**Visit to a tool wholesaler who supplies joiners and kitchen fitters**

They want a quick bar clamp that one hand can set while the other holds the work. The same tool should convert to a spreader for easing cabinets apart. They would take 100,000 a year. Their shelf price leaves us a factory cost of 9 euros at most.

What they ask for:

- **Opening:** from closed to at least 400 mm.
- **Reach over the work:** at least 85 mm, from the bar to the top of the jaw faces.
- **Force:** 2 kN, with no more than 450 N from the hand. It must stay on when the hand lets go.
- **Release:** by the thumb of the same hand, with no more than 100 N at full force.
- **Speed:** a full squeeze closes the jaws by at least 3.5 mm, under load too.
- **Spreading:** to at least 640 mm over the jaw faces, changed over without tools. This is light work, and they gave no force for it.
- **Hand size:** many fitters have small hands. The open grip should span no more than 90 mm, from the front of the trigger to the back of the handle.
- **Carrying:** at most 1.25 kg, and at most 800 mm long when set up for clamping, to fit their van drawers.
- **Life:** 10,000 squeezes, of which 1,000 are at full force and the rest at up to 300 N by hand.

The clamps live in dusty workshops and on damp building sites, and nobody oils them. They get used on lacquered fronts, which they must not mark.

**Design reasoning**

## What 2 kN at the jaws asks of the rest

I size the parts for 2,260 N, 13% above the brief. The force acts at mid-pad, 79 mm from the bar's centre line, so the bar and both jaws carry 2,260 × 79 = 179 N m.

That moment also presses the bar on its guides. With a friction of 0.3 and guides about 80 mm apart, the drag is 2 × 0.3 × 2,260 × 52 / (80 + 2 × 0.3 × 27) = about 740 N. The drive therefore has to push 3.0 kN, or 2.65 kN at the brief's 2 kN.

## Moving and holding the bar

| Option | For | Against |
|---|---|---|
| Screw spindle | High force, cheap | Slow, and needs the second hand |
| Toothed bar and pawls | Positive hold | Drops back by up to a tooth on letting go; 700 mm of teeth to cut |
| **Tilting friction plates** | Grip a plain bar anywhere | Depend on friction; sharp edges wear |

The 9 euros favour a plain bar and stamped plates. One pair of plates drives the bar rearward, and a second pair stops it from running forward.

A plate bites when its slot, 0.2 mm taller than the bar, tilts. It locks itself if it is loaded far enough off-centre. The biting edges lie 4.9 mm apart along the bar for the 4 mm drive plates and 4.1 mm for the 3 mm brake plates. I load them 27 and 23 mm off the centre line. They then lock from a friction of 4.9 / (2 × 27) = 0.09, and the brake from the same value.

The bite is hard: 3,000 × 27 / 4.9 = 16.5 kN on each edge. Two drive plates share it, at 8.3 kN each. Their slots widen into round corners at the lower end, where the bite strains them most.

## A light bar that springs back

The bar is 20 × 5 mm. Bending gives 179,000 / 333 = 537 MPa, and with the pull about 560 MPa. At the stop pin's hole it can reach 585 MPa. Unhardened C45 has no margin there and could stay bent. Hardened to about 42 HRC it yields near 1,150 MPa, a factor of about 2, or 1.5 with the work at the pads' tips (2,260 × 106 / 324 + 32 = about 770 MPa).

A 25 × 6 mm bar would do unhardened, at about 300 MPa. It would add 280 g and bring the clamp to 1.43 kg, over the limit.

At 719.5 mm long, the bar gives the opening and the spread and still fits the drawer. Under full force, 270 mm of it bends by about 4°. Each pad therefore leans in by 2°, so that the faces come parallel as the force rises.

## Leverage against stroke

The trigger hangs on a pivot above the bar, 18 mm above the pin that pushes the drive plates. A pivot below the bar would push the plates forward when the hand pulls back. The middle of the hand is 133 mm below the pivot. At 2 kN it needs 2,650 × 18 / 133 = 359 N, or about 385 N with pivot friction.

The 17° stroke feeds the pin 5.3 mm. Tilting the plates into their bite takes 0.85 mm, which leaves 4.4 mm of advance. Raising the pivot 6 mm would give about 6 mm of advance, but needs 2,650 × 24 / 139 = 458 N before friction.

## Frame and jaws

Body, cover and end jaw are glass-filled nylon. Plain bending at the end jaw's root is about 36 MPa. ABS would creep under that overnight. Cast aluminium is stronger, but has twice the density and needs trimming, drilling and painting, which works against the cost aim.

Only the trigger is worth it. In nylon it would last about 1,000 squeezes at 2.26 kN, or 10,000 at 300 N by hand, so the two together would use up to 1 + 0.9 = 1.9 lives. At 2.26 kN the hand's 435 N bends the fork below the bar with 435 × 76 = 33 N m. That makes about 50 MPa, roughly a third of cast aluminium's yield, and 10,000 squeezes don't tire it. Bare aluminium rubs harder on steel than nylon does, so the pivot has a dry PTFE film.

One moulding forms the housing, fixed jaw and handle. A cover closes its side, so the pivots and the brake's seat pin simply drop into holes.

## From clamp to spreader

A finger knob holds the end jaw. After about eight turns its screw leaves the nut, and the jaw moves to a second hole at the bar's tail, with its pad facing outward. The socket runs right through, so the jaw needs no turning.

A pressed dimple near the tail seats the jaw there, and keeps the body on the bar when clamping. A spring pin does both jobs at the front. When spreading, this pin can strike the body under a full squeeze, so the front wall is 6.3 mm thick round the bar and a ledge on the cover backs it.

## Materials and processes at 100,000 a year

| Piece | Material | Process and what it asks |
|---|---|---|
| Body | PA6-GF30 | Injection moulded, parted on the bar's mid-plane; slides for guides and handle |
| Cover, release lever | PA6-GF30 | Straight-pull moulds; all features along the pull |
| End jaw | PA6-GF30 | Moulded with three slides; draft along each |
| Trigger | Aluminium AlSi9Cu3 | Die cast with one slide; channel open to the rear; painted, bores reamed |
| Knob | PA6-GF30 | Moulded over its screw; plastic all round the head |
| Grip | TPE | Second shot on the handle |
| Pads | TPU | Moulded; a slide forms the slot |
| Bar | Steel C45 | Flat, cold-drawn to h9, pierced, dimpled and parted in one die, then hardened and zinc-flake coated |
| Drive and brake plates | 42CrMo4 | Stamped, slots shaved square, hardened, zinc-flake coated |
| Springs | Spring steel | Coiled or wound from wire |

Bought: two dowels as pivots, the trigger's with a bonded PTFE film, two hardened 6 mm dowels for the plates to rock on, a 6 × 12 mm spring pin, an M6 × 25 screw and nut, and six 3.5 × 16 mm thread-forming screws.

## Order of assembly

1. Mould the grip on the body and lay the body open side up.
2. Drop in the pivots and seat pin, then the trigger, push pin, release lever and its spring.
3. Lay in the plates, the drive spring and the first brake spring.
4. Hold the release pressed and feed in the bar from the rear, chamfered end first. Add the second brake spring.
5. Hold the trigger squeezed and screw on the cover. Drive in the stop pin.
6. Fit the end jaw with its nut, then the knob and both pads.

## Check against the brief

| Target | Verdict |
|---|---|
| Opening 400 mm | Met: 0 to 460 mm |
| Reach 85 mm | Met: 96 mm |
| 2 kN at 450 N | Met by calculation: about 385 N at mid-pad, or 435 N with the work at the pads' tips, which leaves only 15 N to spare; the assumed friction needs a test, and if it is higher, the trigger needs more leverage |
| Force stays on | To be tested; an estimated 5 to 15% is lost on letting go; squeezed to 2,260 N, it keeps 2 kN up to a loss of 11%, so the brake's seat pin needs a stiffer bed |
| Release at 100 N | Missed on a dry bar: an estimated 130 to 155 N; 60 to 100 N otherwise; the lever needs 1.75 times the leverage, for 155 / 1.75 = 89 N; the thumb then travels further, so a small hand's reach and the room below the bar must be checked |
| 3.5 mm per squeeze | Met lightly loaded (4.4 mm, or 4.1 mm on the thinnest bar); missed near full force: with a nylon trigger an estimated 1.2 to 1.6 mm, or 0.9 to 1.3 mm on the thinnest bar; how much the cast one gives back has to be worked out |
| Spread 640 mm, no tools | Met: 720 mm, by knob |
| Grip span 90 mm | Met at the middle of the hand: 89.5 mm; missed 15 mm lower, where the trigger flares forward and makes it about 95 mm, and more below that, so its toe must come back; the soft grip is only about 2 mm thick behind the palm, as 3.5 mm more padding would make even the middle 93 mm |
| 1.25 kg, 800 mm | Met: 1.15 kg, 721 mm |
| Life | Met by calculation for the cast trigger, at about 50 MPa; the rest is to be tested |
| No marks | To be tested; soft pads at about 1 MPa |
| 9 euros | Not costed, which must be done before release; served by the plain bar, stamped plates, one-piece frame and drop-in pins; the cast trigger, closer-drawn bar and zinc coating add to it |

The short stroke under load is the price of a nylon frame, which flexes, and of a brake that gives way a little as it takes the load. A nylon trigger would flex too, and about 3 mm would be lost in all. The cast one is stiffer, but adds 60 g and cost. The bar is drawn to h9, as at h11 the thinnest would leave only 3.65 − 3.5 = 0.15 mm for all flexing. Now it leaves 4.1 − 3.5 = 0.6 mm, and even a full-size bar just 4.4 − 3.5 = 0.9 mm. The trigger's pivot still needs a stiffer bed in the frame. Whether the missing 2 to 3 mm then come back has to be worked out.

Other weak spots:

- On a very dry, rough bar (friction above about 0.245) the drive plates can stay wedged after a hard squeeze. The coated bar's friction has to be measured; if it gets that high, the plates must be thicker.
- At full spread the bar may bow sideways from an estimated 0.8 kN if the pads don't sit flat. We must ask the buyer what force spreading takes; if it is more, the bar needs a thicker section.
- The end jaw's socket will bed in if full force stays on for days. How much force this loses is still to be tested; longer lands in the socket would reduce it.
- The thick front wall may show a slight sink mark.
- Blackening alone won't keep an unoiled bar and its plates from rusting on damp sites, so both have a black zinc-flake coating. Rust protection for the springs and the bought steel parts is still to be chosen. Nothing seals out dust. A test in damp and dust must show that the coating withstands the plates' edges and that they still bite.
- The knob's screw is threaded throughout, so its crests bear in the bar's hole. The life test must show whether it needs a plain shank.

The clamp shown next doesn't yet have the stiffer beds for the trigger's pivot and the brake's seat pin, nor the release lever's added leverage, nor the trigger's set-back toe. These, the cast trigger, the bar, the brake and the coating must prove themselves before we can release it.

design.py (build123d, millimetres) builds the pieces and their assembly, and ends with product, the parts list, where each made piece names the folder of its shop programs. Its other words: bodies: what moves as one, the first standing still; joins: how the copies of a body hold; joints: a tree, each at 0 in the pose drawn; after: joints that move first; holds_by: the pair that keeps a setting, or hand, or load; flexible: thin and springy; stops: copies that meet at the end of a range; followers: pushed along until they touch; springs: their two ends; order: each copy with the way it comes from, and how far; show: about six seconds of the product at work; stands: false if it is held, hung or bolted down; comes_out: pulls right out; yearly: how many are made in a year; spec: the ratings, loads, sizes and flows of such a product; turn: leaves its place by turning.

FILE: design.py
"""One-handed bar clamp and spreader, 450 mm, 2.26 kN. It lies on its side: x runs along the bar from the knob, y toward the jaws."""

from functools import cache
from math import acos, atan2, cos, degrees, hypot, radians, sin, tan

from build123d import *


# The mouldings part on the bar's middle plane, z = 0. Outlines are (x, y) or (x, y, corner radius) on that plane; a _Z is measured from it.
DRAFT, RIB_DRAFT, WALL, WEB = 1, 0.6, 3.5, 4
SLIP, RUN, SIDE_PLAY, GUIDE_PLAY = 0.1, 0.2, 0.3, 0.4  # fits

# Bar, cold drawn to h9: the end jaw takes the front hole to clamp and the tail hole to spread
BAR_H, BAR_T, BAR_EDGE, BAR_TAIL = 20, 5, 0.4, 696
BAR_FRONT, BAR_LEAD = -23.5, 1.5  # the chamfers lead it through the plates
BAR_HOLE, TAIL_HOLE_X = 6.5, 667.5

# A dimple and a spring pin keep the body on the bar, and seat the end jaw over either hole
DIMPLE_X, DIMPLE_D, DIMPLE_H = 639, 8, 1.5
STOP_PIN_X, STOP_PIN_D, STOP_PIN_L, STOP_PIN_WALL, STOP_PIN_SLOT = 27, 6, 12, 1.2, 0.7  # ISO 8752: it springs tight in a punched hole, and lies in a groove of the jaw's socket

# Pads, and the jaw plates under them. They toe in, and come parallel as the bar bends.
PAD_W, PAD_H, PAD_T, PAD_R, PAD_EDGE = 43, 53.5, 12.5, 11, 1
PAD_Y, TOE_IN, END_PAD_X, BODY_PAD_X = 52.5, 2, 57, 119.5
GROOVE_W, GROOVE_DEPTH, GROOVE_Y = 1.6, 0.8, 33.5
JAW_PLATE_W, JAW_PLATE_T = 35, 5
JAW_PLATE_H, JAW_PLATE_R, PAD_GRIP = 49.5, 7, 0.3  # the pad's slot is PAD_GRIP smaller than the plate
BARB_Y, BARB_D, BARB_H = 42, 2.4, 0.5  # a bead across each jaw plate snaps into the pad
ARM_Z, ARM_EDGE, POCKET_EDGE = 13, 1, 0.5

# End jaw: an I-section arm with one cross rib, on a finned base
BASE = [(-19.5, 25.5, 2), (-25.5, -8, 8), (-20.5, -24, 4), (-5.5, -27, 8), (34, -20, 2), (28.5, 18, 3)]
BASE_Z, RING_D, RING_Z, WELL_D = 15, 35, 18, 30
END_ARM = [(-17, 22), (24.5, 17), (28.5, 46.5, 4), (51, 63), (52, 95.5), (-1.5, 66.5, 5)]
END_POCKETS = [[(-13, 23, 1), (21.5, 17.5, 1), (26, 47, 1), (0.5, 62.5, 0.8)], [(1.5, 65.5, 0.8), (28, 50, 2), (50, 66, 1), (51, 91.5, 1)]]
SOCKET_Z, SKIN_Z, FIN_Z = 6.3, 12, 3.4
SOCKET_WAIST_X, SOCKET_LAND, MOUTH_DRAFT = 6, 13, 1.3  # the socket's mouths flare, so that the loaded jaw lies flat on the bar
BELOW, AHEAD, BEHIND = Rot(-90, 0, 0), Plane.YZ, Plane.YZ.reverse()  # the sides from which the base is cored
BASE_POCKETS = [(-4, 30.5, 1.5, SKIN_Z, -14.7), (-30, -8.5, SOCKET_Z, SKIN_Z, -9), (-30, -8.5, -FIN_Z, FIN_Z, -13.5)]  # from, to, z0, z1, floor
FRONT_POCKETS = [(-5.5, 21, SOCKET_Z, SKIN_Z, -11), (14, 21, BAR_T / 2, SKIN_Z, -11)]  # a fin stays over the bar
REAR_POCKETS = [(-10, -7, SOCKET_Z, SKIN_Z, -12), (-8, 8, 9.8, SKIN_Z, -12), (7, 15.5, SOCKET_Z, SKIN_Z, -12), (13, 15, -FIN_Z, FIN_Z, -12)]
BACK_POCKET = [(-8, 13.5, 1), (9, 13.5, 1), (9, 18.5, 1), (-8, 21, 1)]
NUT_AF, NUT_H, NUT_BOSS_D, NUT_BOSS_H = 10, 5.2, 18, 6.5  # ISO 4032 M6, pressed into a hexagon
CRUSH_AF, CRUSH_D, CRUSH_TAPER = 9.5, 1.2, 2.5  # three tapered crush ribs grip the nut, which may be as small as 9.78 across flats

# Knob, moulded on a screw
KNOB_D, KNOB_Z, KNOB_T, KNOB_RIB_W, KNOB_RIB_H, KNOB_TURN = WELL_D - RUN, 18.5, 3, 3.5, 5.5, 70
HUB_D, THREAD, PITCH, SCREW_L, SCREW_AF, SCREW_HEAD_H, SCREW_HEAD_Z = 13, 6, 1, 25, 10, 4, 11  # ISO 4017 M6 x 25, 8.8

# Body: housing and jaw arm
HOUSING = [(137.5, -30, 3.5), (215, -42.5, 3.5), (238.5, -18.5, 3.5), (226, 31, 4), (148.5, 19.5, 3.5)]
HOUSING_Z, HOUSING_EDGE = 16.5, 2.5
CREASE_Y, CREASE_ANGLE, BEAD_X, BEAD_W, BEAD_H = 2.5, 3.5, (152.5, 223.5), 1.4, 0.4  # a fine bead runs along the face's crease
ROOM_Z = HOUSING_Z - WALL
ARM = [(150, 15), (226.5, 15), (194, 71, 5), (124.5, 95), (125.5, 64.5), (148, 46.5, 5)]
ARM_POCKET = [(125.5, 91.5, 1), (126.5, 67.5, 1), (151, 49.5, 5), (191, 69, 0.8)]
TRIGGER_STOP_X = 148.5
ROOT_X = 201.2
TRIGGER_OPENING = [(TRIGGER_STOP_X, -26), (TRIGGER_STOP_X, -46), (ROOT_X, -46), (ROOT_X, -33)]

# Body: the handle is a block, pocketed down to its web; the grip is the part of it behind the flange
LIP_X = 201.5
HANDLE = [(176, -26.5), (176, -110), (LIP_X, -125), (LIP_X, -142.2, 3), (235, -135, 7), (240, -125, 7), (235, -118, 10), (226.5, -76, 12), (215.5, -62, 22), (215, -39.5), (202, -37.5), (202, -26.5)]
HANDLE_Z, HANDLE_EDGE, HANDLE_BLEND = 11, 2.5, 2
HANDLE_POCKET = [(170, -15), (170, -144.5), (230.5, -131.5, 3), (221, -79.5, 12), (206, -65, 26), (206, -15)]
WEB_FRONT = [(170, -15), (170, -141), (LIP_X - 1.5, -141), (LIP_X + 1.5, -137), (199, -84, 250), (182, -37), (189, -26), (189, -15)]
WEB_STEP, WEB_STEP_H = [(188.5, -27), (188.5, -43), (191.5, -54.5), (204, -55.5), (202.5, -37.5), (202.5, -27)], 1.5
GRIP = [(210.5, -38), (210.5, -63, 22), (225, -77.5, 14), (233.5, -123.5), (245, -130), (245, -38)]
HANDLE_CORES = {(234, -129): (4, HANDLE_Z - WALL), (211.3, -38.4): (3.2, ROOM_Z)}  # diameter, floor: they core out its ends from the far side

# A pair of drive plates and a pair of brake plates, as half outlines. Each pair rocks on a hardened pin
DRIVE_T, DRIVE_PLATE = 4, [(12.7, -15, 2), (12.7, 0, 2), (10, 4, 2), (10, 12, 2), (6.5, 30, 2)]
BRAKE_T, BRAKE_PLATE = 3, [(10, -23.5, 2), (10, 12, 2), (8, 25, 2)]
SLOT_H, SLOT_W, SLOT_R = BAR_H + 0.2, BAR_T + 1, 0.5  # shaved square
SLOT_TOP = (SLOT_W / 2, SLOT_H / 2, SLOT_R)
DRIVE_SLOT = [(3.7, -SLOT_H / 2, 2.2), (5.5, -7, 6), SLOT_TOP]  # each slot flares into round corners at its lower end, where the bite strains it most
BRAKE_SLOT = [(3.5, -SLOT_H / 2, 1.8), (4.7, -7.7, 4), SLOT_TOP]
PUSH_PIN, SEAT_PIN = (180.5, 27), (211, 23)  # so far off the bar's centre line that the plates lock at a friction of 0.09 (0.095 on the thinnest bar)
PIN_D, PUSH_PIN_L, SEAT_PIN_L = 6, 16, 24
SEAT_PIN_Z = SEAT_PIN_L + SIDE_PLAY - ROOM_Z
DRIVE_BITE, BRAKE_BITE = (degrees(acos(BAR_H / hypot(SLOT_H, t)) - atan2(t, SLOT_H)) for t in (DRIVE_T, BRAKE_T))  # the tilt at which a plate grips
REST_Y, REST_TILT = -4, 1  # the drive plates rest on the lower end of two ribs, part of the way to their bite
REST_X = PUSH_PIN[0] + PIN_D / 2 - (PUSH_PIN[1] - REST_Y) * tan(radians(REST_TILT))

# The drive spring lies round the bar. A brake spring lies on each side of it, near enough to its centre line to keep the plates on their pin
SPRING_SEAT_X, BRAKE_SPRING_SEAT_X, BRAKE_SPRING_Y, BRAKE_SPRING_Z = 205.5, 230.5, -6, 6.4
DRIVE_SPRING = dict(wire=1.4, outer=24.2, active_coils=2.5, free_length=36, fitted_length=14.2)
BRAKE_SPRING = dict(wire=0.7, outer=6.5, active_coils=6, free_length=18, fitted_length=11.9)
DRIVE_SPRING_X, BRAKE_SPRING_X = SPRING_SEAT_X - DRIVE_SPRING["fitted_length"], BRAKE_SPRING_SEAT_X - BRAKE_SPRING["fitted_length"]

# Trigger: a channel with two small holes in each cheek. The cheeks end the stroke on the handle's root.
TRIGGER = [(TRIGGER_STOP_X, -31), (149, -54, 35), (139, -73, 15), (140.5, -103, 55), (122.5, -128), (146.5, -134.5, 3),
           (155.5, -128, 5), (168, -79, 15), (165.5, -60, 45), (176, -40, 20), (178, -34, 1.5), (170, -31.5, 3)]
TRIGGER_Z, TRIGGER_ROUND, TRIGGER_EDGE, TOE_X = 11, 5, 0.8, 123.5
CHANNEL = [(152.1, -41), (152.5, -55, 38), (143, -74, 12), (144, -104.5, 58), (122, -136), (195, -140), (195, -40)]
THROAT, THROAT_W = [(166.6, -24), (164.5, -35.5, 2), (152.2, -36), (152.5, -45), (195, -45), (195, -24)], 11.5  # the cheeks are thicker where they join the fork
CHEEK_HOLES, CHEEK_HOLE_D, CHEEK_SINK_D = [(162, -44), (160, -81.5)], 2.5, 4.4

# The trigger's flanged fork straddles the bar and closes above it, in a head that beds the whole push pin. The pivot's bosses reach into the head
PIVOT, PIVOT_D, PIVOT_L, PIVOT_Z, PIVOT_BOSS_D, STROKE = (181, 45), 10, 26, 11.5, 16, 17
FORK = [(149.4, -25), (TRIGGER_STOP_X, -28), (TRIGGER_STOP_X, -32), (172.5, -32.7), (166.2, -27.3, 7), (165.8, -13.5, 15), (181.8, 23, 3), (182, 33.5, 1.1),
        (192.4, 35.3, 11.3), (192.4, 56.3, 11.3), (175.2, 56.3, 11), (155, 27, 25), (153.8, 14, 30), (149.5, -8, 20)]
FORK_POCKET, FORK_Z = [(153.7, -33, 2), (160.5, -33, 2), (161.3, -12.5, 19), (174, 16.5, 1.5), (158.5, 16.5, 1.5), (153.9, -8, 16)], 7.3
FORK_SLOT = [(145, -13), (153, -13), (152.5, -38), (195, -38), (195, 20.3), (145, 19.7)]
HEAD_RAMP, HEAD_Z = (3, 15), 9.2  # the fork narrows between these two y
EYE, EYE_D, EYE_Z = (181.5, 44), 16.5, 5.5  # the pivot's hub is thickest toward the push pin
HEAD_POCKET, HEAD_WEB = [(157.3, 22.7, 1.5), (174.7, 22.7, 0.8), (173.5, 29.8, 5), (180.4, 36.2), (180.4, 41), (175, 47), (172.6, 47)], 5.6

# Release lever: pressed toward the handle, its nose pushes the brake plates square, and its heel stops on the housing.
# Let go, it rides on the plates, and can rise with them to a tilt of 8 degrees; the thinnest bar takes 5.3 under load.
LEVER_Z, LEVER_EDGE = 10, 0.6
LEVER_HEEL = [(215.4, -35), (222.5, -38.5, 1.2)]
PADDLE = [(229, -31.5, 9), (244, -35, 40), (256.5, -42, 1.2), (259, -38, 1.2), (246.5, -31.5, 40), (237, -29, 3), (235.5, -24.5, 2), (224.5, -24.5, 6)]
LEVER_NOSE = [(219.6, -28.4, 2), (213.6, -24.3, 3), (208.3, -24.3, 1.6), (213.6, -19, 1.5), (208.2, -19, 1.5), (206, -23.5, 3), (208.3, -31.5, 4.4)]  # one wide radius at its root
LEVER_CORE = [(217, -30.5), (221, -30.5, 3), (225.5, -27, 3), (233.5, -27, 1.2), (235, -30.5, 1.2), (226, -30.5, 3), (222, -35.1, 1.2), (217, -33.3)]
LEVER_PIVOT, LEVER_PIN_D, LEVER_PIN_L, RELEASE, RISE = (212, -28.5), 4, 28, 15, 32

# Lever spring: wound round the pivot in a step of the hub, one leg in the lever's core and one on the handle's root.
# It holds the nose on the plates, with a tenth of the brake springs' moment
WIRE_D, COIL_R, COIL_PITCH, COIL_ANGLE, COIL_PRELOAD = 0.6, 2.75, 0.65, 4 * 360 + 32, 40
LEVER_LEG, LEG_ANGLE, ROOT_LEG = 9, -18, 9.9
COIL_Z = WIRE_D / 2 - LEVER_Z
COIL_H = COIL_PITCH * COIL_ANGLE / 360
LEVER_STEP, LEVER_STEP_Z = [(204, -17), (218, -17), (218, -40), (204, -40)], -6.2

# Inside the body: rails for the bar, seats for the brake's pin and the springs, the handle's boxed root
ARM_ROOM = [(153.5, 12), (218.5, 12), (218.5, 22), (193, 67, 1), (151.5, 47, 1)]
RAIL_IN, RAIL_OUT, REAR_RAIL_X = BAR_H / 2 - 0.5, BAR_H / 2 + WALL, SEAT_PIN[0] + PIN_D / 2 + 2 * BRAKE_T + GUIDE_PLAY
RAILS = [(146.6, 149, -14, -24), (REAR_RAIL_X, 238, -RAIL_IN, -RAIL_OUT), (REAR_RAIL_X, 238, RAIL_IN, RAIL_OUT)]
BRAKE_RIBS = [(REAR_RAIL_X, 228, 20.5, 23.5), (REAR_RAIL_X, 222.8, 13, 21), (REAR_RAIL_X, 234, -2.4, 0), (BRAKE_SPRING_SEAT_X, 235, -10, -1)]  # behind the plates' top; beside and behind their springs
FRONT_GUIDE_X, REAR_GUIDE_X = 154, REAR_RAIL_X - 1
SEAT_BRACE = [(202, 19.5), (SPRING_SEAT_X, 18, 2), (SPRING_SEAT_X, 10.5), (207.5, 10.5), (208, 16.5, 1.5), (212.5, 17), (212.5, 26, 0.5), (218, 26), (218, 29.5), (208, 29.5, 4), (202, 26.5)]
HANDLE_ROOT = [(185.5, -15.7), (185.5, -18), (188.3, -21), (188.3, -27.3), (192, -29.8), (ROOT_X, -29.8, 1), (ROOT_X, -39), (214, -41), (219, -37), (207.5, -20),
               (207.5, -10.5), (SPRING_SEAT_X, -10.5), (SPRING_SEAT_X, -15.7)]
ROOT_CORE = [(196, -18.7, 1), (200, -18.7, 1), (200, -26.5, 1), (193.5, -26.5, 0.6), (196, -23.5, 2)]
LEVER_ROOM = [(242, -30), (242, -13), (219, -13), (219, -18.5), (203.3, -18.5, 1), (203.3, -27.3, 2), (205.5, -30.4, 3), (208, -31), (209.3, -32.6, 4)]  # closed by the pressed heel

# When spreading, the stop pin meets the front wall. This is thick round the bar's guide, and a ledge on the cover backs its free edge
WALL_BACK = [(147.9, -12), (153.4, 14)]
FRONT_WALL = [(140, -15.2), (149, -15.2), (149, -14), *WALL_BACK, (153.5, 17.5), (140, 30)]
LEDGE = [(x + SIDE_PLAY, y) for x, y in WALL_BACK] + [(x + WALL, y) for x, y in reversed(WALL_BACK)]

# Ribs of body and cover, which hold plates, push pin and springs in line until the bar is in
PLATE_REST = [(179.5, REST_Y), (REST_X - SLIP, REST_Y), (REST_X - SLIP, 3), (190.5, 3), (190.5, 5.5), (179.5, 5.5)]
PIN_KEEPER = (180.5, 185.5, 23, 39)  # on the cover; the body's skin keeps the push pin's other end
LEVER_BOSS_D = {1: 11, -1: 8}  # the body's joins the handle's root, and the cover's clears it
CRADLES, CRADLE_Z = [(198, 219, 6.8, 9), (198, 219, -9, -6.8)], 10.3

# Cover, on the far side: its tapered spigots stand on the body's bosses and key into the walls beside them
COVER_ARM, COVER_EDGE = [*ARM[:3], (148, 49, 2.5)], 1.5
SCREWS = {(144.5, -25): (9, 13), (192, -21.5): (9, 13), (205.8, -35.2): (6.8, 13), (202, 23): (9, 11.5), (189, 61.4): (9, 9.5), (155, 38): (9, 9.5)}  # spigot, z to which the boss is cored
BOSS_D, PILOT_D, SPIGOT_H, SPIGOT_TAPER, HEAD_SINK = 8, 2.7, 3, 5, 1.5
TAPPING_D, TAPPING_L, TAPPING_HEAD_D, TAPPING_HEAD_H = 3.5, 16, 6.6, 2.9


def turned(point, centre, angle):
    """A point of an outline, swung about a centre."""
    x, y, a = point[0] - centre[0], point[1] - centre[1], radians(angle)
    return centre[0] + x * cos(a) - y * sin(a), centre[1] + x * sin(a) + y * cos(a)


def strip(x0, x1, y0, y1):
    """A rectangular outline."""
    return [(x0, y0), (x1, y0), (x1, y1), (x0, y1)]


def outline(points):
    """The face within an outline."""
    with BuildSketch() as face:
        Polygon(*[p[:2] for p in points])
        for x, y, r in (p for p in points if len(p) == 3):
            fillet(face.vertices().sort_by_distance((x, y, 0))[0], r)
    return face.sketch


def disc(centre, d):
    """A round face."""
    return Pos(*centre) * Face(Wire.make_circle(d / 2))


def bore(centre, d, z0, z1):
    """A straight hole or peg."""
    return Solid.make_cylinder(d / 2, abs(z1 - z0), Plane((*centre, min(z0, z1))))


def slab(shape, z0, z1, edge=0, lean=DRAFT):
    """An outline or a face, drawn from z0 to z1. It narrows that way by the draft, and its last edge is rounded."""
    way = Axis((0, 0, 0), (0, 0, z1 - z0))
    with BuildPart() as solid:
        extrude(Pos(0, 0, z0) * (outline(shape) if isinstance(shape, list) else shape), abs(z1 - z0), dir=way.direction)
        draft(solid.faces().sort_by(way)[1:-1], Plane(origin=(0, 0, 0), z_dir=way.direction), lean)
        if edge:
            fillet(solid.faces().sort_by(way)[-1].edges(), edge)
    return solid.part


def both(shape, z, edge=0, lean=DRAFT):
    """A slab to each side of the parting."""
    with BuildPart() as solid:
        add(slab(shape, 0, z, edge, lean))
        mirror(about=Plane.XY)
    return solid.part


def pockets(shape, floor=0, edge=0):
    """The same pocket in both sides."""
    return [slab(shape, side * HOUSING_Z, side * floor, edge) for side in (1, -1)]


def rib(shape, z0=HOUSING_Z, z1=-ROOM_Z):
    """A rib or boss that stands on the skin of the body or of the cover."""
    return slab(shape, z0, z1, lean=RIB_DRAFT)


def wedge(x, w, h, x0, x1, lean=RIB_DRAFT):
    """A core along the bar, w by h at x, that narrows from x0 to x1."""
    way = 1 if x1 > x0 else -1
    return Pos(x, 0) * Rot(0, way * 90, 0) * slab(strip(-h / 2, h / 2, -w / 2, w / 2), way * (x0 - x), way * (x1 - x), lean=lean)


def guide(mouth, waist):
    """A slot for the bar."""
    return wedge(waist, BAR_H + GUIDE_PLAY, BAR_T + GUIDE_PLAY, mouth, waist)


def make_bar():
    with BuildPart() as bar:
        with BuildSketch() as blank:
            Polygon(*strip(BAR_FRONT, BAR_TAIL, -BAR_H / 2, BAR_H / 2))
            chamfer(blank.vertices().group_by(Axis.X)[0], BAR_LEAD)
            with Locations((0, 0), (TAIL_HOLE_X, 0)):
                Circle(BAR_HOLE / 2, mode=Mode.SUBTRACT)
            add(disc((STOP_PIN_X, 0), STOP_PIN_D), mode=Mode.SUBTRACT)
        extrude(amount=BAR_T / 2, both=True)
        fillet(bar.edges().filter_by(Axis.X), BAR_EDGE)
        add(bore((DIMPLE_X, 0), DIMPLE_D, 0, BAR_T / 2 + DIMPLE_H))
        add(bore((DIMPLE_X, 0), DIMPLE_D, -BAR_T / 2, DIMPLE_H - BAR_T / 2), mode=Mode.SUBTRACT)
    return bar.part


# The middle of each jaw plate's lower edge, with x toward the work
END_SEAT = Pos(END_PAD_X, PAD_Y) * Rot(0, 0, -TOE_IN) * Pos(-PAD_T / 2, 0)
BODY_SEAT = Pos(BODY_PAD_X, PAD_Y) * Rot(0, 0, TOE_IN) * Rot(0, 180, 0) * Pos(-PAD_T / 2, 0)


def barb():
    return both(disc(((JAW_PLATE_T - BARB_D) / 2 + BARB_H, BARB_Y), BARB_D), ARM_Z, lean=RIB_DRAFT)


def jaw_plate():
    with BuildPart() as plate:
        add(both(strip(-JAW_PLATE_T / 2, JAW_PLATE_T / 2, 0, JAW_PLATE_H), JAW_PLATE_W / 2, lean=RIB_DRAFT))
        fillet(plate.edges().filter_by(Axis.X).group_by(Axis.Y)[-2], JAW_PLATE_R)
        add(barb())
    return plate.part

def pad_slot(y0=0):
    """The room for the jaw plate."""
    w = (JAW_PLATE_W - PAD_GRIP) / 2
    with BuildPart() as slot:
        extrude(outline([(-w, y0), (w, y0), (w, JAW_PLATE_H, JAW_PLATE_R), (-w, JAW_PLATE_H, JAW_PLATE_R)]), (JAW_PLATE_T - PAD_GRIP) / 2, both=True)
        add(Rot(0, -90, 0) * barb())
    return slot.part


def make_pad():
    """A channel with a closed top, which slides down over a jaw plate. Its face looks along z."""
    w, lip, top = PAD_W / 2, ARM_Z + RUN, JAW_PLATE_H - 3
    with BuildPart() as pad:
        add(both([(-w, 0, 1.5), (w, 0, 1.5), (w, PAD_H, PAD_R), (-w, PAD_H, PAD_R)], PAD_T / 2, PAD_EDGE))
        add([pad_slot(), slab([(-lip, -1), (lip, -1), (lip, top, 1), (-lip, top, 1)], -PAD_T, 0)], mode=Mode.SUBTRACT)
        with BuildSketch(Plane.XY.offset(PAD_T / 2)), Locations((0, GROOVE_Y)):
            Rectangle(2 * PAD_W, GROOVE_W)
            Rectangle(GROOVE_W, 2 * PAD_H)
        extrude(amount=-GROOVE_DEPTH, mode=Mode.SUBTRACT)
    return pad.part


def base_pockets(rows, side):
    """The pockets that core out the end jaw's base from one side, clear of the knob's well."""
    with BuildPart() as cores:
        for *sizes, floor in rows:
            add(side * rib(strip(*sizes), -40, floor))
        mirror(about=Plane.XY)
        add([bore((0, 0), WELL_D + 2 * WALL, way * (SOCKET_Z - 3), way * BASE_Z) for way in (1, -1)], mode=Mode.SUBTRACT)
    return cores.part

def back_pockets():
    """The far side of the end jaw's base is cored round the nut's boss."""
    crush_rib = slab(disc((0, 0), CRUSH_D), 0, -NUT_H, lean=CRUSH_TAPER)
    with BuildPart() as cores:
        add([slab(disc((0, 0), WELL_D), -RING_Z, -SOCKET_Z, 1), rib(BACK_POCKET, -RING_Z, BASE_Z - WALL)])
        add([slab(disc((0, 0), NUT_BOSS_D), 0, -SOCKET_Z - NUT_BOSS_H), rib(disc((0, 0), RING_D), RING_Z, SOCKET_Z - WALL)], mode=Mode.SUBTRACT)
        with BuildSketch(Plane.XY.offset(-SOCKET_Z)):
            RegularPolygon((NUT_AF + SLIP) / 2, 6, major_radius=False)
        extrude(amount=SOCKET_Z - BASE_Z)
        with Locations((0, 0, -SOCKET_Z)), PolarLocations((CRUSH_AF + CRUSH_D) / 2, 3, start_angle=90):
            add(crush_rib, mode=Mode.SUBTRACT)
    return cores.part


def socket(mouth):
    """One end of the end jaw's socket, from its waist to x = mouth."""
    knee = SOCKET_WAIST_X + (SOCKET_LAND if mouth > 0 else -SOCKET_LAND)
    w, h, flare = BAR_H + RUN, BAR_T + GUIDE_PLAY, 2 * SOCKET_LAND * tan(radians(RIB_DRAFT))
    return wedge(SOCKET_WAIST_X, w, h, knee, SOCKET_WAIST_X) + wedge(knee, w + flare, h + flare, mouth, knee, MOUTH_DRAFT)


def pin_groove(mouth):
    """The stop pin's way into the socket. Its end seats the jaw."""
    end = STOP_PIN_X - STOP_PIN_D / 2 - RUN
    return wedge(end, STOP_PIN_D + 2 * SIDE_PLAY, STOP_PIN_L + 2 * SIDE_PLAY, mouth, end)


def make_end_jaw():
    with BuildPart() as jaw:
        add(both(END_ARM, ARM_Z, ARM_EDGE))
        for pocket in END_POCKETS:
            add(pockets(pocket, WEB / 2, POCKET_EDGE), mode=Mode.SUBTRACT)
        add([both(BASE, BASE_Z, 1), END_SEAT * jaw_plate()])
        with Locations((0, 0, (BASE_Z + RING_Z) / 2)):
            Cone(RING_D / 2, WELL_D / 2 + 1.2, RING_Z - BASE_Z)
        add([slab(disc((0, 0), WELL_D), RING_Z, SOCKET_Z, 1), back_pockets()], mode=Mode.SUBTRACT)
        add([base_pockets(BASE_POCKETS, BELOW), base_pockets(FRONT_POCKETS, AHEAD), base_pockets(REAR_POCKETS, BEHIND)], mode=Mode.SUBTRACT)
        add([socket(-30), socket(40), pin_groove(40), bore((0, 0), THREAD + RUN, -BASE_Z, BASE_Z)], mode=Mode.SUBTRACT)
    return jaw.part


def make_knob():
    """A disc with a finger rib; its hub holds the screw's head and bears on the floor of the jaw's well."""
    with BuildPart() as knob:
        with BuildSketch() as blade:
            SlotOverall(KNOB_D - 1, KNOB_RIB_W)
        add(Pos(0, 0, KNOB_Z) * slab(blade.sketch, 0, KNOB_RIB_H, 1.4))
        add(Pos(0, 0, KNOB_Z) * slab(disc((0, 0), KNOB_D), 0, KNOB_RIB_H + 0.5, 5), mode=Mode.INTERSECT)
        add(Pos(0, 0, KNOB_Z - KNOB_T) * slab(disc((0, 0), KNOB_D), 0, KNOB_T, 0.5))
        add(Pos(0, 0, SOCKET_Z) * slab(disc((0, 0), HUB_D), KNOB_Z - KNOB_T - SOCKET_Z, 0, 0.5, lean=15))
        add(Pos(0, 0, SCREW_HEAD_Z) * make_knob_screw(), mode=Mode.SUBTRACT)
    return knob.part


def roof(z):
    """All that lies under the housing's face, which falls away above its crease."""
    fall = 60 * tan(radians(CREASE_ANGLE))
    with BuildPart() as solid:
        with BuildSketch(Plane.YZ):
            add(outline([(-60, -HOUSING_Z), (CREASE_Y + 60, -HOUSING_Z), (CREASE_Y + 60, z - fall), (CREASE_Y, z, 10), (-60, z)]))
        extrude(amount=250)
    return solid.part


@cache
def housing():
    with BuildPart() as solid:
        add(slab(HOUSING, 0, HOUSING_Z + 1))
        add(roof(HOUSING_Z), mode=Mode.INTERSECT)
        sides = solid.faces().filter_by(lambda face: abs(face.normal_at().Z) < 0.5)
        fillet(sides.edges().filter_by_position(Axis.Z, ROOM_Z, HOUSING_Z + 1), HOUSING_EDGE)
        add(slab(HOUSING, 0, -ROOM_Z))
    return solid.part


@cache
def handle():
    """The T-section handle, grip included."""
    with BuildPart() as solid:
        add(both(HANDLE, HANDLE_Z, HANDLE_EDGE))
        add(pockets(HANDLE_POCKET, WEB / 2, HANDLE_BLEND) + pockets(WEB_FRONT), mode=Mode.SUBTRACT)
        add(Pos(0, 0, WEB / 2) * slab(WEB_STEP, -0.2, WEB_STEP_H, lean=45))
    return solid.part


def side_ribs(z):
    """What body and cover both carry: the pivots' bosses, the drive plates' rest, the cradles and a brake spring's keeper."""
    side, spring = z / abs(z), BRAKE_SPRING_Z + BRAKE_SPRING["outer"] / 2 + SIDE_PLAY
    return [rib(disc(PIVOT, PIVOT_BOSS_D), z, side * (EYE_Z + SIDE_PLAY)),
            rib(disc(LEVER_PIVOT, LEVER_BOSS_D[side]), z, side * (LEVER_Z + SIDE_PLAY)),
            rib(PLATE_REST, z, side * (TRIGGER_Z + SIDE_PLAY)),
            *(rib(strip(*sizes), z, side * CRADLE_Z) for sizes in CRADLES),
            rib(strip(REAR_RAIL_X + 2, BRAKE_SPRING_SEAT_X + side * SIDE_PLAY, BRAKE_SPRING_Y - 1, BRAKE_SPRING_Y + 1), z, side * spring)]


@cache
def room():
    """The hollow of housing and arm, with the openings for trigger and lever, less the ribs."""
    lever_room = [turned(p, LEVER_PIVOT, -RELEASE) for p in LEVER_HEEL] + LEVER_ROOM
    ribs = [*(strip(*sizes) for sizes in RAILS + BRAKE_RIBS), FRONT_WALL, SEAT_BRACE, HANDLE_ROOT, *(disc(p, BOSS_D) for p in SCREWS)]
    with BuildPart() as hollow:
        with BuildSketch() as inside:
            Polygon(*[p[:2] for p in HOUSING])
            offset(amount=-WALL, kind=Kind.INTERSECTION)
        add([rib(shape, -HOUSING_Z, HOUSING_Z) for shape in (inside.sketch, TRIGGER_OPENING)])
        add(roof(ROOM_Z), mode=Mode.INTERSECT)
        add(rib(ARM_ROOM, -HOUSING_Z, ARM_Z - WALL))
        add([rib(shape) for shape in ribs], mode=Mode.SUBTRACT)
        add([rib(shape, -HOUSING_Z, ROOM_Z) for shape in (lever_room, ROOT_CORE)])
        add(side_ribs(HOUSING_Z), mode=Mode.SUBTRACT)
    return hollow.part


def blind_hole(centre, d, floor):
    """A pin's seat, from the parting to its floor."""
    return Pos(0, 0, floor) * rib(disc(centre, d + SLIP), -floor, 0)


def pivot_holes():
    """Blind holes, half in the body and half in the cover."""
    return [blind_hole(PIVOT, PIVOT_D, PIVOT_Z), blind_hole(PIVOT, PIVOT_D, PIVOT_Z - PIVOT_L - RUN),
            bore(LEVER_PIVOT, LEVER_PIN_D + SLIP, -LEVER_PIN_L / 2 - RUN, LEVER_PIN_L / 2)]


def pin_bed():
    """The seat pin lies in its brace from end to end, and the cover keeps it in."""
    return bore(SEAT_PIN, PIN_D + SLIP, -HOUSING_Z, SEAT_PIN_Z)


def spigot(centre, d, z0=0):
    return Pos(0, 0, -ROOM_Z) * slab(disc(centre, d), z0, SPIGOT_H, lean=SPIGOT_TAPER)


def screw_holes():
    """Pilot holes, with seats for the cover's spigots."""
    return [rib(disc(p, PILOT_D), -HOUSING_Z, z) + spigot(p, d + SIDE_PLAY, -WALL) for p, (d, z) in SCREWS.items()]


def handle_cores():
    return [rib(disc(p, d), -HOUSING_Z, z) for p, (d, z) in HANDLE_CORES.items()]


@cache
def make_body():
    with BuildPart() as body:
        add(both(ARM, ARM_Z, ARM_EDGE))
        add(pockets(ARM_POCKET, WEB / 2, POCKET_EDGE), mode=Mode.SUBTRACT)
        add([housing(), BODY_SEAT * jaw_plate()])
        add(Pos(0, CREASE_Y, HOUSING_Z) * slab(strip(*BEAD_X, -BEAD_W / 2, BEAD_W / 2), -0.3, BEAD_H, lean=45))
        add(room(), mode=Mode.SUBTRACT)
        add(handle().cut(*pockets(GRIP)))
        add([guide(135, FRONT_GUIDE_X), guide(242, REAR_GUIDE_X), pin_bed(), *handle_cores(), *pivot_holes(), *screw_holes()], mode=Mode.SUBTRACT)
    return body.part


def make_grip():
    with BuildPart() as grip:
        add(pockets(GRIP))
        add(handle(), mode=Mode.INTERSECT)
        add(housing(), mode=Mode.SUBTRACT)
    return grip.part


def make_cover():
    with BuildPart() as cover:
        add([slab(shape, -ROOM_Z, -HOUSING_Z, COVER_EDGE) for shape in (HOUSING, COVER_ARM)])
        add([*side_ribs(-ROOM_Z), rib(strip(*PIN_KEEPER), -ROOM_Z, -HEAD_Z - SIDE_PLAY), *(spigot(p, d) for p, (d, _) in SCREWS.items())])
        add(rib(LEDGE, -ROOM_Z, -TRIGGER_Z - SIDE_PLAY))
        add(pivot_holes(), mode=Mode.SUBTRACT)
        with Locations([Pos(x, y, -HOUSING_Z) * Rot(180, 0, 0) for x, y in SCREWS]):
            CounterBoreHole((TAPPING_D + SIDE_PLAY) / 2, TAPPING_HEAD_D / 2 + RUN, HEAD_SINK)
    return cover.part


def trigger_core():
    """The channel that swallows the handle's web, and the fork's slot for the bar. Both widen toward the rear."""
    with BuildPart() as core:
        for shape, width in ((CHANNEL, 2 * (TRIGGER_Z - WALL)), (THROAT, THROAT_W), (FORK_SLOT, BAR_T + 2 * SIDE_PLAY)):
            add(Solid.extrude(Pos(0, 0, -TRIGGER_Z) * outline(shape).face(), (0, 0, 2 * TRIGGER_Z)) & wedge(TRIGGER_STOP_X, 300, width, 200, 115, DRAFT))
    return core.part


def make_trigger():
    with BuildPart() as trigger:
        add(slab(TRIGGER, 0, TRIGGER_Z))
        front = trigger.faces().filter_by(lambda face: face.normal_at().X < -0.7)
        fillet(front.edges().group_by(Axis.Z)[-1], TRIGGER_ROUND)
        rear = trigger.faces().filter_by(lambda face: -0.5 < face.normal_at().X and abs(face.normal_at().Z) < 0.1)
        fillet(rear.edges().group_by(Axis.Z)[-1], TRIGGER_EDGE)
        add(slab(FORK, 0, TRIGGER_Z))
        add([slab(FORK_POCKET, TRIGGER_Z, FORK_Z, POCKET_EDGE), slab(HEAD_POCKET, TRIGGER_Z, HEAD_WEB / 2, POCKET_EDGE), slab(disc(PIVOT, PIVOT_BOSS_D + 1), TRIGGER_Z, EYE_Z),
             slab(strip(TOE_X - 5, TOE_X, -135, -120), TRIGGER_Z, 0)], mode=Mode.SUBTRACT)
        add(slab(disc(EYE, EYE_D), 0, EYE_Z))
        with BuildSketch(Plane.YZ):
            Polygon((HEAD_RAMP[0], TRIGGER_Z), (HEAD_RAMP[1], HEAD_Z), (60, HEAD_Z), (60, TRIGGER_Z))
        extrude(amount=ROOT_X, mode=Mode.SUBTRACT)
        with Locations([(x, y, TRIGGER_Z) for x, y in CHEEK_HOLES]):
            CounterSinkHole(CHEEK_HOLE_D / 2, CHEEK_SINK_D / 2, counter_sink_angle=90)
        mirror(about=Plane.XY)
        add([trigger_core(), bore(PIVOT, PIVOT_D + RUN, -HEAD_Z, HEAD_Z), bore(PUSH_PIN, PIN_D + SLIP, -HEAD_Z, HEAD_Z)], mode=Mode.SUBTRACT)
    return trigger.part


def lever_core():
    """The pocket and the spring's step in the far side of the lever's hub."""
    return rib(LEVER_CORE, -LEVER_Z, LEVER_Z - WALL) + rib(LEVER_STEP, -LEVER_Z, LEVER_STEP_Z)


def make_lever():
    with BuildPart() as lever:
        add(both(LEVER_NOSE + LEVER_HEEL[1:] + PADDLE, LEVER_Z, LEVER_EDGE))
        add([lever_core(), *(rib(disc(LEVER_PIVOT, LEVER_PIN_D + RUN), z, 0) for z in (LEVER_Z, -LEVER_Z))], mode=Mode.SUBTRACT)
    return lever.part


def spring_leg(turn, length, z):
    """A leg of the lever spring, from the coil's bottom turned through an angle."""
    return Pos(0, 0, z) * Rot(0, 0, turn) * Edge.make_line((0, -COIL_R), (length, -COIL_R))

LEGS = [spring_leg(LEG_ANGLE - COIL_ANGLE, -ROOT_LEG, 0), spring_leg(LEG_ANGLE, LEVER_LEG, COIL_H)]


def make_lever_spring():
    with BuildPart() as spring:
        add(Pos(0, 0, -WIRE_D / 2) * coil(WIRE_D, 2 * COIL_R + WIRE_D, COIL_H + WIRE_D))
        add([Solid.make_cylinder(WIRE_D / 2 - 0.01, leg.length, Plane(leg @ 0, z_dir=leg % 0)) for leg in LEGS])
    return spring.part


def plate_outline(half):
    return half + [(-x, y, r) for x, y, r in reversed(half)]


def plate(half, slot, t):
    """A slotted plate that grips the bar when it tilts."""
    with BuildPart() as solid:
        with BuildSketch():
            add(outline(plate_outline(half)))
            add(outline(plate_outline(slot)), mode=Mode.SUBTRACT)
        extrude(amount=t)
    return solid.part


def make_drive_plate():
    return plate(DRIVE_PLATE, DRIVE_SLOT, DRIVE_T)


def make_brake_plate():
    return plate(BRAKE_PLATE, BRAKE_SLOT, BRAKE_T)


def on_pin(pin, t, tilt, n):
    """Where plate n of a pair hangs on the bar, tilted against its pin."""
    a = radians(tilt)
    return Pos(pin[0] + (PIN_D / 2 + (n + 0.5) * t) / cos(a) - pin[1] * tan(a), 0) * Rot(0, 0, -tilt) * Pos(-t / 2, 0)

def coil(wire, outer, fitted_length, **_):
    with BuildPart() as spring:
        with BuildSketch():
            Circle(outer / 2)
            Circle(outer / 2 - wire, mode=Mode.SUBTRACT)
        extrude(amount=fitted_length)
    return spring.part


def make_drive_spring():
    return coil(**DRIVE_SPRING)


def make_brake_spring():
    return coil(**BRAKE_SPRING)


def make_dowel(d, length):
    with BuildPart() as pin:
        add(bore((0, 0), d, 0, length))
        chamfer(pin.edges().filter_by(GeomType.CIRCLE), d / 10)
    return pin.part


def make_hardened_dowel(d, length):
    """ISO 8734: a 15 degree lead at one end, the other rounded."""
    r, lead = d / 2, d / 5
    with BuildPart() as pin:
        with BuildSketch(Plane.XZ):
            add(outline([(0, 0), (r - lead * tan(radians(15)), 0), (r, lead), (r, length, 0.08 * d), (0, length)]))
        revolve(axis=Axis.Z)
    return pin.part


def make_stop_pin():
    with BuildPart() as pin:
        Cylinder(STOP_PIN_D / 2, STOP_PIN_L)
        chamfer(pin.edges().filter_by(GeomType.CIRCLE), STOP_PIN_WALL, STOP_PIN_WALL / 2)
        Hole(STOP_PIN_D / 2 - STOP_PIN_WALL)
        with Locations((-STOP_PIN_D / 2, 0)):
            Box(STOP_PIN_D, STOP_PIN_SLOT, STOP_PIN_L, mode=Mode.SUBTRACT)
    return pin.part


def make_jaw_nut():
    with BuildPart() as nut:
        with BuildSketch():
            RegularPolygon(NUT_AF / 2, 6, major_radius=False)
        extrude(amount=NUT_H)
        Hole(THREAD / 2)
    return nut.part


def make_knob_screw():
    with BuildPart() as screw:
        with BuildSketch():
            RegularPolygon(SCREW_AF / 2, 6, major_radius=False)
        extrude(amount=SCREW_HEAD_H)
        add(bore((0, 0), THREAD, -SCREW_L, 0))
        chamfer(screw.edges().sort_by(Axis.Z)[0], 0.6)
    return screw.part


def make_cover_screw():
    r, head = TAPPING_D / 2, TAPPING_HEAD_D / 2
    with BuildPart() as screw:
        with BuildSketch(Plane.XZ):
            add(outline([(0, -TAPPING_L), (0.35, -TAPPING_L), (r, 2.8 - TAPPING_L), (r, 0), (head, 0), (head, TAPPING_HEAD_H, 1.3), (0, TAPPING_HEAD_H)]))
        revolve(axis=Axis.Z)
        with BuildSketch(Plane.XY.offset(TAPPING_HEAD_H)):
            Rectangle(3.8, 0.9)
            Rectangle(0.9, 3.8)
        extrude(amount=-1.8, mode=Mode.SUBTRACT)
    return screw.part


MID = PAD_W / 2  # the bar's middle plane above the floor
if __name__ == "__main__":
    up, along = Pos(0, 0, MID), Rot(0, 90, 0)
    pad, drive_plate, brake_plate, cover_screw = make_pad(), make_drive_plate(), make_brake_plate(), make_cover_screw()
    brake_spring = make_brake_spring()
    hang = DRIVE_T / 2 * sin(radians(DRIVE_BITE - REST_TILT))  # how far a drive plate shifts across the bar as it bites
    assembly = Compound(children=[
        up * make_body(),  # Body-1
        up * make_grip(),  # Grip-1
        up * make_cover(),  # Cover-1
        *[up * Pos(x, y, HEAD_SINK - HOUSING_Z) * Rot(180, 0, 0) * cover_screw for x, y in SCREWS],  # Cover screw
        up * make_bar(),  # Bar-1
        up * Pos(STOP_PIN_X, 0) * make_stop_pin(),  # Stop pin-1
        up * make_end_jaw(),  # End jaw-1
        up * Pos(0, 0, -SOCKET_Z - NUT_H) * make_jaw_nut(),  # Jaw nut-1
        up * Rot(0, 0, KNOB_TURN) * make_knob(),  # Knob-1
        up * Rot(0, 0, KNOB_TURN) * Pos(0, 0, SCREW_HEAD_Z) * make_knob_screw(),  # Knob screw-1
        *[up * seat * along * pad for seat in (END_SEAT, BODY_SEAT)],  # Pad
        up * make_trigger(),  # Trigger-1
        up * Pos(*PIVOT, PIVOT_Z - PIVOT_L) * make_dowel(PIVOT_D, PIVOT_L),  # Trigger pivot-1
        up * Pos(*PUSH_PIN, -PUSH_PIN_L / 2) * make_hardened_dowel(PIN_D, PUSH_PIN_L),  # Push pin-1
        *[up * Pos(0, y) * on_pin(PUSH_PIN, DRIVE_T, REST_TILT, n) * along * drive_plate for n, y in enumerate((-hang, hang))],  # Drive plate
        up * Pos(DRIVE_SPRING_X, 0) * along * make_drive_spring(),  # Drive spring-1
        up * Pos(*SEAT_PIN, SEAT_PIN_Z) * Rot(180, 0, 0) * make_hardened_dowel(PIN_D, SEAT_PIN_L),  # Seat pin-1
        *[up * on_pin(SEAT_PIN, BRAKE_T, BRAKE_BITE, n) * along * brake_plate for n in (0, 1)],  # Brake plate
        *[up * Pos(BRAKE_SPRING_X, BRAKE_SPRING_Y, z) * along * brake_spring for z in (BRAKE_SPRING_Z, -BRAKE_SPRING_Z)],  # Brake spring
        up * make_lever(),  # Release lever-1
        up * Pos(*LEVER_PIVOT, -LEVER_PIN_L / 2) * make_dowel(LEVER_PIN_D, LEVER_PIN_L),  # Release pivot-1
        up * Pos(*LEVER_PIVOT, COIL_Z) * make_lever_spring(),  # Lever spring-1
    ])

# Travel of the bar until the pads meet and until the dimple meets the body
REAR_WALL_X = 234
CLOSE = BODY_PAD_X - END_PAD_X - 2 * (PAD_H - PAD_EDGE) * sin(radians(TOE_IN))
OPEN = REAR_WALL_X + DIMPLE_D / 2 - DIMPLE_X
UNSCREW = 18 * 360 / PITCH  # the knob's screw leaves its nut after 8 turns, and is then lifted clear of the bar

# The push pin's feed in one stroke, the part of it that rocks the drive plates into their bite, and the bar's advance
FEED = turned(PUSH_PIN, PIVOT, STROKE)[0] - PUSH_PIN[0]
IDLE = (PUSH_PIN[1] - REST_Y) * tan(radians(DRIVE_BITE - REST_TILT))
ADVANCE, LEAST_ADVANCE = FEED - IDLE, 3.5

# The jaws' moment presses the bar on its rails, so the plates push the rated force and this drag
FORCE, SQUEEZE, THUMB, FRICTION, RAIL_SPAN = 2260, 450, 100, 0.3, 80
DRAG = 2 * FRICTION * FORCE * (PAD_Y + PAD_H / 2 - PUSH_PIN[1]) / (RAIL_SPAN + 2 * FRICTION * PUSH_PIN[1])
BLUE, BLACK, NYLON = "#3a48a0 plastic", "#303034 plastic", "PA6-GF30"
HARD = {"material": "hardened steel, 60 HRC", "finish": "ground steel"}
ROOT_TIP, LEVER_TIP = (list(leg @ 1 + (*LEVER_PIVOT, MID + COIL_Z)) for leg in LEGS)
X, Z, BACK = [1, 0, 0], [0, 0, 1], [0, 0, -1]

product = {
    "name": "One-handed bar clamp and spreader",
    "yearly": 100000,
    "pieces": {
        "Body": {"folder": "body", "material": NYLON, "finish": BLUE},
        "Cover": {"folder": "cover", "material": NYLON, "finish": BLUE},
        "End jaw": {"folder": "end_jaw", "material": NYLON, "finish": BLUE},
        "Trigger": {"folder": "trigger", "material": "aluminium AlSi9Cu3", "finish": BLACK},  # die cast and painted
        "Release lever": {"folder": "release_lever", "material": NYLON, "finish": BLACK},
        "Knob": {"folder": "knob", "material": NYLON, "finish": BLACK},
        "Grip": {"folder": "grip", "material": "TPE", "finish": "black rubber"},
        "Pad": {"folder": "pad", "material": "TPU", "finish": "#38383c plastic"},
        "Bar": {"folder": "bar", "material": "steel C45", "finish": "blackened steel"},  # black zinc flake, as on the plates
        "Drive plate": {"folder": "drive_plate", "material": "alloy steel 42CrMo4", "finish": "blackened steel"},
        "Brake plate": {"folder": "brake_plate", "material": "alloy steel 42CrMo4", "finish": "blackened steel"},
        "Drive spring": {"folder": "drive_spring", "material": "spring steel", "finish": "blackened steel"},
        "Brake spring": {"folder": "brake_spring", "material": "spring steel", "finish": "blackened steel"},
        "Lever spring": {"folder": "lever_spring", "material": "spring steel", "finish": "blackened steel", "flexible": True},
        "Trigger pivot": {"bought": f"ISO2338 {PIVOT_D}x{PIVOT_L}"},  # with a bonded PTFE film
        "Push pin": {"bought": f"hardened dowel pin {PIN_D} m6 x {PUSH_PIN_L}, steel, ISO 8734", "grams": 3.5, **HARD},
        "Seat pin": {"bought": f"hardened dowel pin {PIN_D} m6 x {SEAT_PIN_L}, steel, ISO 8734", "grams": 5.3, **HARD},
        "Stop pin": {"bought": f"slotted spring pin ISO 8752 {STOP_PIN_D} x {STOP_PIN_L}, heavy duty", "material": "spring steel", "finish": "oiled spring steel", "grams": 1.6},
        "Release pivot": {"bought": f"ISO2338 {LEVER_PIN_D}x{LEVER_PIN_L}"},
        "Knob screw": {"bought": f"ISO4017 M{THREAD}x{SCREW_L}"},
        "Jaw nut": {"bought": f"ISO4032 M{THREAD}"},
        "Cover screw": {"bought": f"TAPPING {TAPPING_D}x{TAPPING_L}"},
    },
    "bodies": {
        "frame": ["Body-1"],
        "bar": ["Bar-1", "Stop pin-1"],
        "jaw": ["End jaw-1", "Jaw nut-1", "Pad-1"],
        "knob": ["Knob-1", "Knob screw-1"],
        "trigger": ["Trigger-1", "Push pin-1"],
        "drive": ["Drive plate-1", "Drive plate-2"],  # a spring presses each pair together; its plates slip 0.2 on each other as they tilt
        "brake": ["Brake plate-1", "Brake plate-2"],
        "lever": ["Release lever-1"],
    },
    "joins": [
        ["Grip-1", "Body-1", "overmould"], ["Knob-1", "Knob screw-1", "overmould"],
        ["Pad-1", "End jaw-1", "snap"], ["Pad-2", "Body-1", "snap"],  # the pads also grip their plates all round
        ["Jaw nut-1", "End jaw-1", "press"], ["Stop pin-1", "Bar-1", "press"],
    ],
    "joints": [
        {"name": "bar", "type": "slide", "on": "frame", "moves": "bar", "at": [REST_X, 0, MID], "axis": X, "range": [OPEN, CLOSE], "holds_by": ["Brake plate-2", "Bar-1"]},  # both plates bite
        # To spread 205 to 720, the jaw goes on the tail hole, unturned, and the bar runs on past CLOSE until the stop pin meets the body; only clamping is listed
        {"name": "jaw", "type": "slide", "on": "bar", "moves": "jaw", "at": [0, 0, MID], "axis": X, "range": [-55, 0], "comes_out": True, "after": {"knob": UNSCREW}},
        {"name": "knob", "type": "screw", "on": "jaw", "moves": "knob", "at": [0, 0, MID], "axis": Z, "pitch": PITCH, "range": [0, UNSCREW], "comes_out": True},
        {"name": "trigger", "type": "hinge", "on": "frame", "moves": "trigger", "at": [*PIVOT, MID], "axis": Z, "range": [0, STROKE], "holds_by": "hand"},
        {"name": "drive", "type": "turn-slide", "on": "frame", "moves": "drive", "at": [REST_X + DRIVE_T, REST_Y, MID], "axis": X, "about": Z,
         "range": {"slide": [0, FEED], "turn": [REST_TILT - DRIVE_BITE, 0]}},
        {"name": "brake", "type": "hinge", "on": "frame", "moves": "brake", "at": [SEAT_PIN[0] + PIN_D / 2 + BRAKE_T, SEAT_PIN[1], MID], "axis": Z, "range": [0, BRAKE_BITE]},
        {"name": "release", "type": "hinge", "on": "frame", "moves": "lever", "at": [*LEVER_PIVOT, MID], "axis": BACK, "range": [-RISE, RELEASE], "holds_by": "hand"},
    ],
    "stops": [
        {"joint": "bar", "at": CLOSE, "between": ["Pad-1", "Pad-2"]},
        {"joint": "bar", "at": OPEN, "between": ["Bar-1", "Body-1"]},
        {"joint": "jaw", "at": 0, "between": ["End jaw-1", "Stop pin-1"]},
        {"joint": "trigger", "at": 0, "between": ["Trigger-1", "Body-1"]},
        {"joint": "trigger", "at": STROKE, "between": ["Trigger-1", "Body-1"]},
        {"joint": "release", "at": -RISE, "between": ["Release lever-1", "Body-1"]},
        {"joint": "release", "at": RELEASE, "between": ["Release lever-1", "Body-1"]},
    ],
    "followers": [
        {"joint": "drive.slide", "between": ["Drive plate-1", "Push pin-1"], "toward": -1},
        {"joint": "brake", "between": ["Brake plate-1", "Release lever-1"], "toward": -1},
    ],
    "springs": [
        {"copy": "Drive spring-1", "from": ["drive", [DRIVE_SPRING_X, 0, MID]], "to": ["frame", [SPRING_SEAT_X, 0, MID]]},
        *[{"copy": f"Brake spring-{n}", "from": ["brake", [BRAKE_SPRING_X, BRAKE_SPRING_Y, z]], "to": ["frame", [BRAKE_SPRING_SEAT_X, BRAKE_SPRING_Y, z]]}
          for n, z in ((1, MID + BRAKE_SPRING_Z), (2, MID - BRAKE_SPRING_Z))],
        {"copy": "Lever spring-1", "from": ["lever", LEVER_TIP], "to": ["frame", ROOT_TIP]},
    ],
    "order": [
        {"put": ["Body-1"]},
        {"put": ["Grip-1"], "from": X, "travel": 30},  # moulded in place, as is the knob on its screw
        {"put": ["Trigger pivot-1", "Seat pin-1", "Release pivot-1"], "from": BACK, "travel": 35},
        *[{"put": [copy], "from": BACK, "travel": 35} for copy in ("Trigger-1", "Push pin-1", "Release lever-1", "Lever spring-1")],
        *[{"put": [f"Drive plate-{n}", f"Brake plate-{n}"], "from": BACK, "travel": 35} for n in (1, 2)],
        {"put": ["Drive spring-1", "Brake spring-1"], "from": BACK, "travel": 35},
        {"put": ["Bar-1"], "from": X, "travel": 270},  # with the release lever held pressed
        {"put": ["Brake spring-2"], "from": BACK, "travel": 20},
        {"put": ["Cover-1"], "from": BACK, "travel": 20},  # with the trigger held squeezed, which lifts the drive plates off their rest
        {"put": [f"Cover screw-{n + 1}" for n in range(len(SCREWS))], "from": BACK, "travel": 20},
        {"put": ["Stop pin-1"], "from": Z, "travel": 15},
        {"group": "jaw", "steps": [{"put": ["End jaw-1"]}, {"put": ["Jaw nut-1"], "from": BACK, "travel": 15}]},
        {"put": ["@jaw"], "from": [-1, 0, 0], "travel": 60},
        {"group": "knob", "steps": [{"put": ["Knob screw-1"]}, {"put": ["Knob-1"], "from": Z, "travel": 15}]},
        {"put": ["@knob"], "from": Z, "travel": 40},
        {"put": ["Pad-1"], "from": [sin(radians(TOE_IN)), cos(radians(TOE_IN)), 0], "travel": 55},
        {"put": ["Pad-2"], "from": [-sin(radians(TOE_IN)), cos(radians(TOE_IN)), 0], "travel": 55},
    ],
    "show": [
        {"move": {"bar": CLOSE - 3 * ADVANCE}, "seconds": 1},
        *[step for left in (2, 1, 0) for step in ({"move": {"trigger": STROKE * IDLE / FEED, "drive.turn": REST_TILT - DRIVE_BITE}, "seconds": 0.15},
                                                  {"move": {"trigger": STROKE, "bar": CLOSE - left * ADVANCE}, "seconds": 0.4},
                                                  {"move": {"trigger": 0, "drive.turn": 0}, "seconds": 0.35})],
        {"move": {"release": RELEASE}, "seconds": 0.4},
        {"move": {"bar": -200}, "seconds": 1.3},
        {"move": {"bar": 0}, "seconds": 1},
        {"move": {"release": 0}, "seconds": 0.3},
    ],
    "stands": False,
    "spec": {
        "work": [{"drive": "trigger", "by": "hand", "out": "drive.slide", "travel": LEAST_ADVANCE + IDLE, "newtons": FORCE + DRAG}],
        "loads": [{"on": "Pad-1", "newtons": FORCE, "way": [-1, 0, 0]}, {"on": "Pad-2", "newtons": FORCE, "way": X},
                  {"joint": "trigger", "newtons": SQUEEZE}, {"on": "Grip-1", "newtons": SQUEEZE, "way": [-1, 0, 0]}, {"joint": "release", "newtons": THUMB}],
        "size": [721, 248, 45],
        "grams": 1150,
    },
}
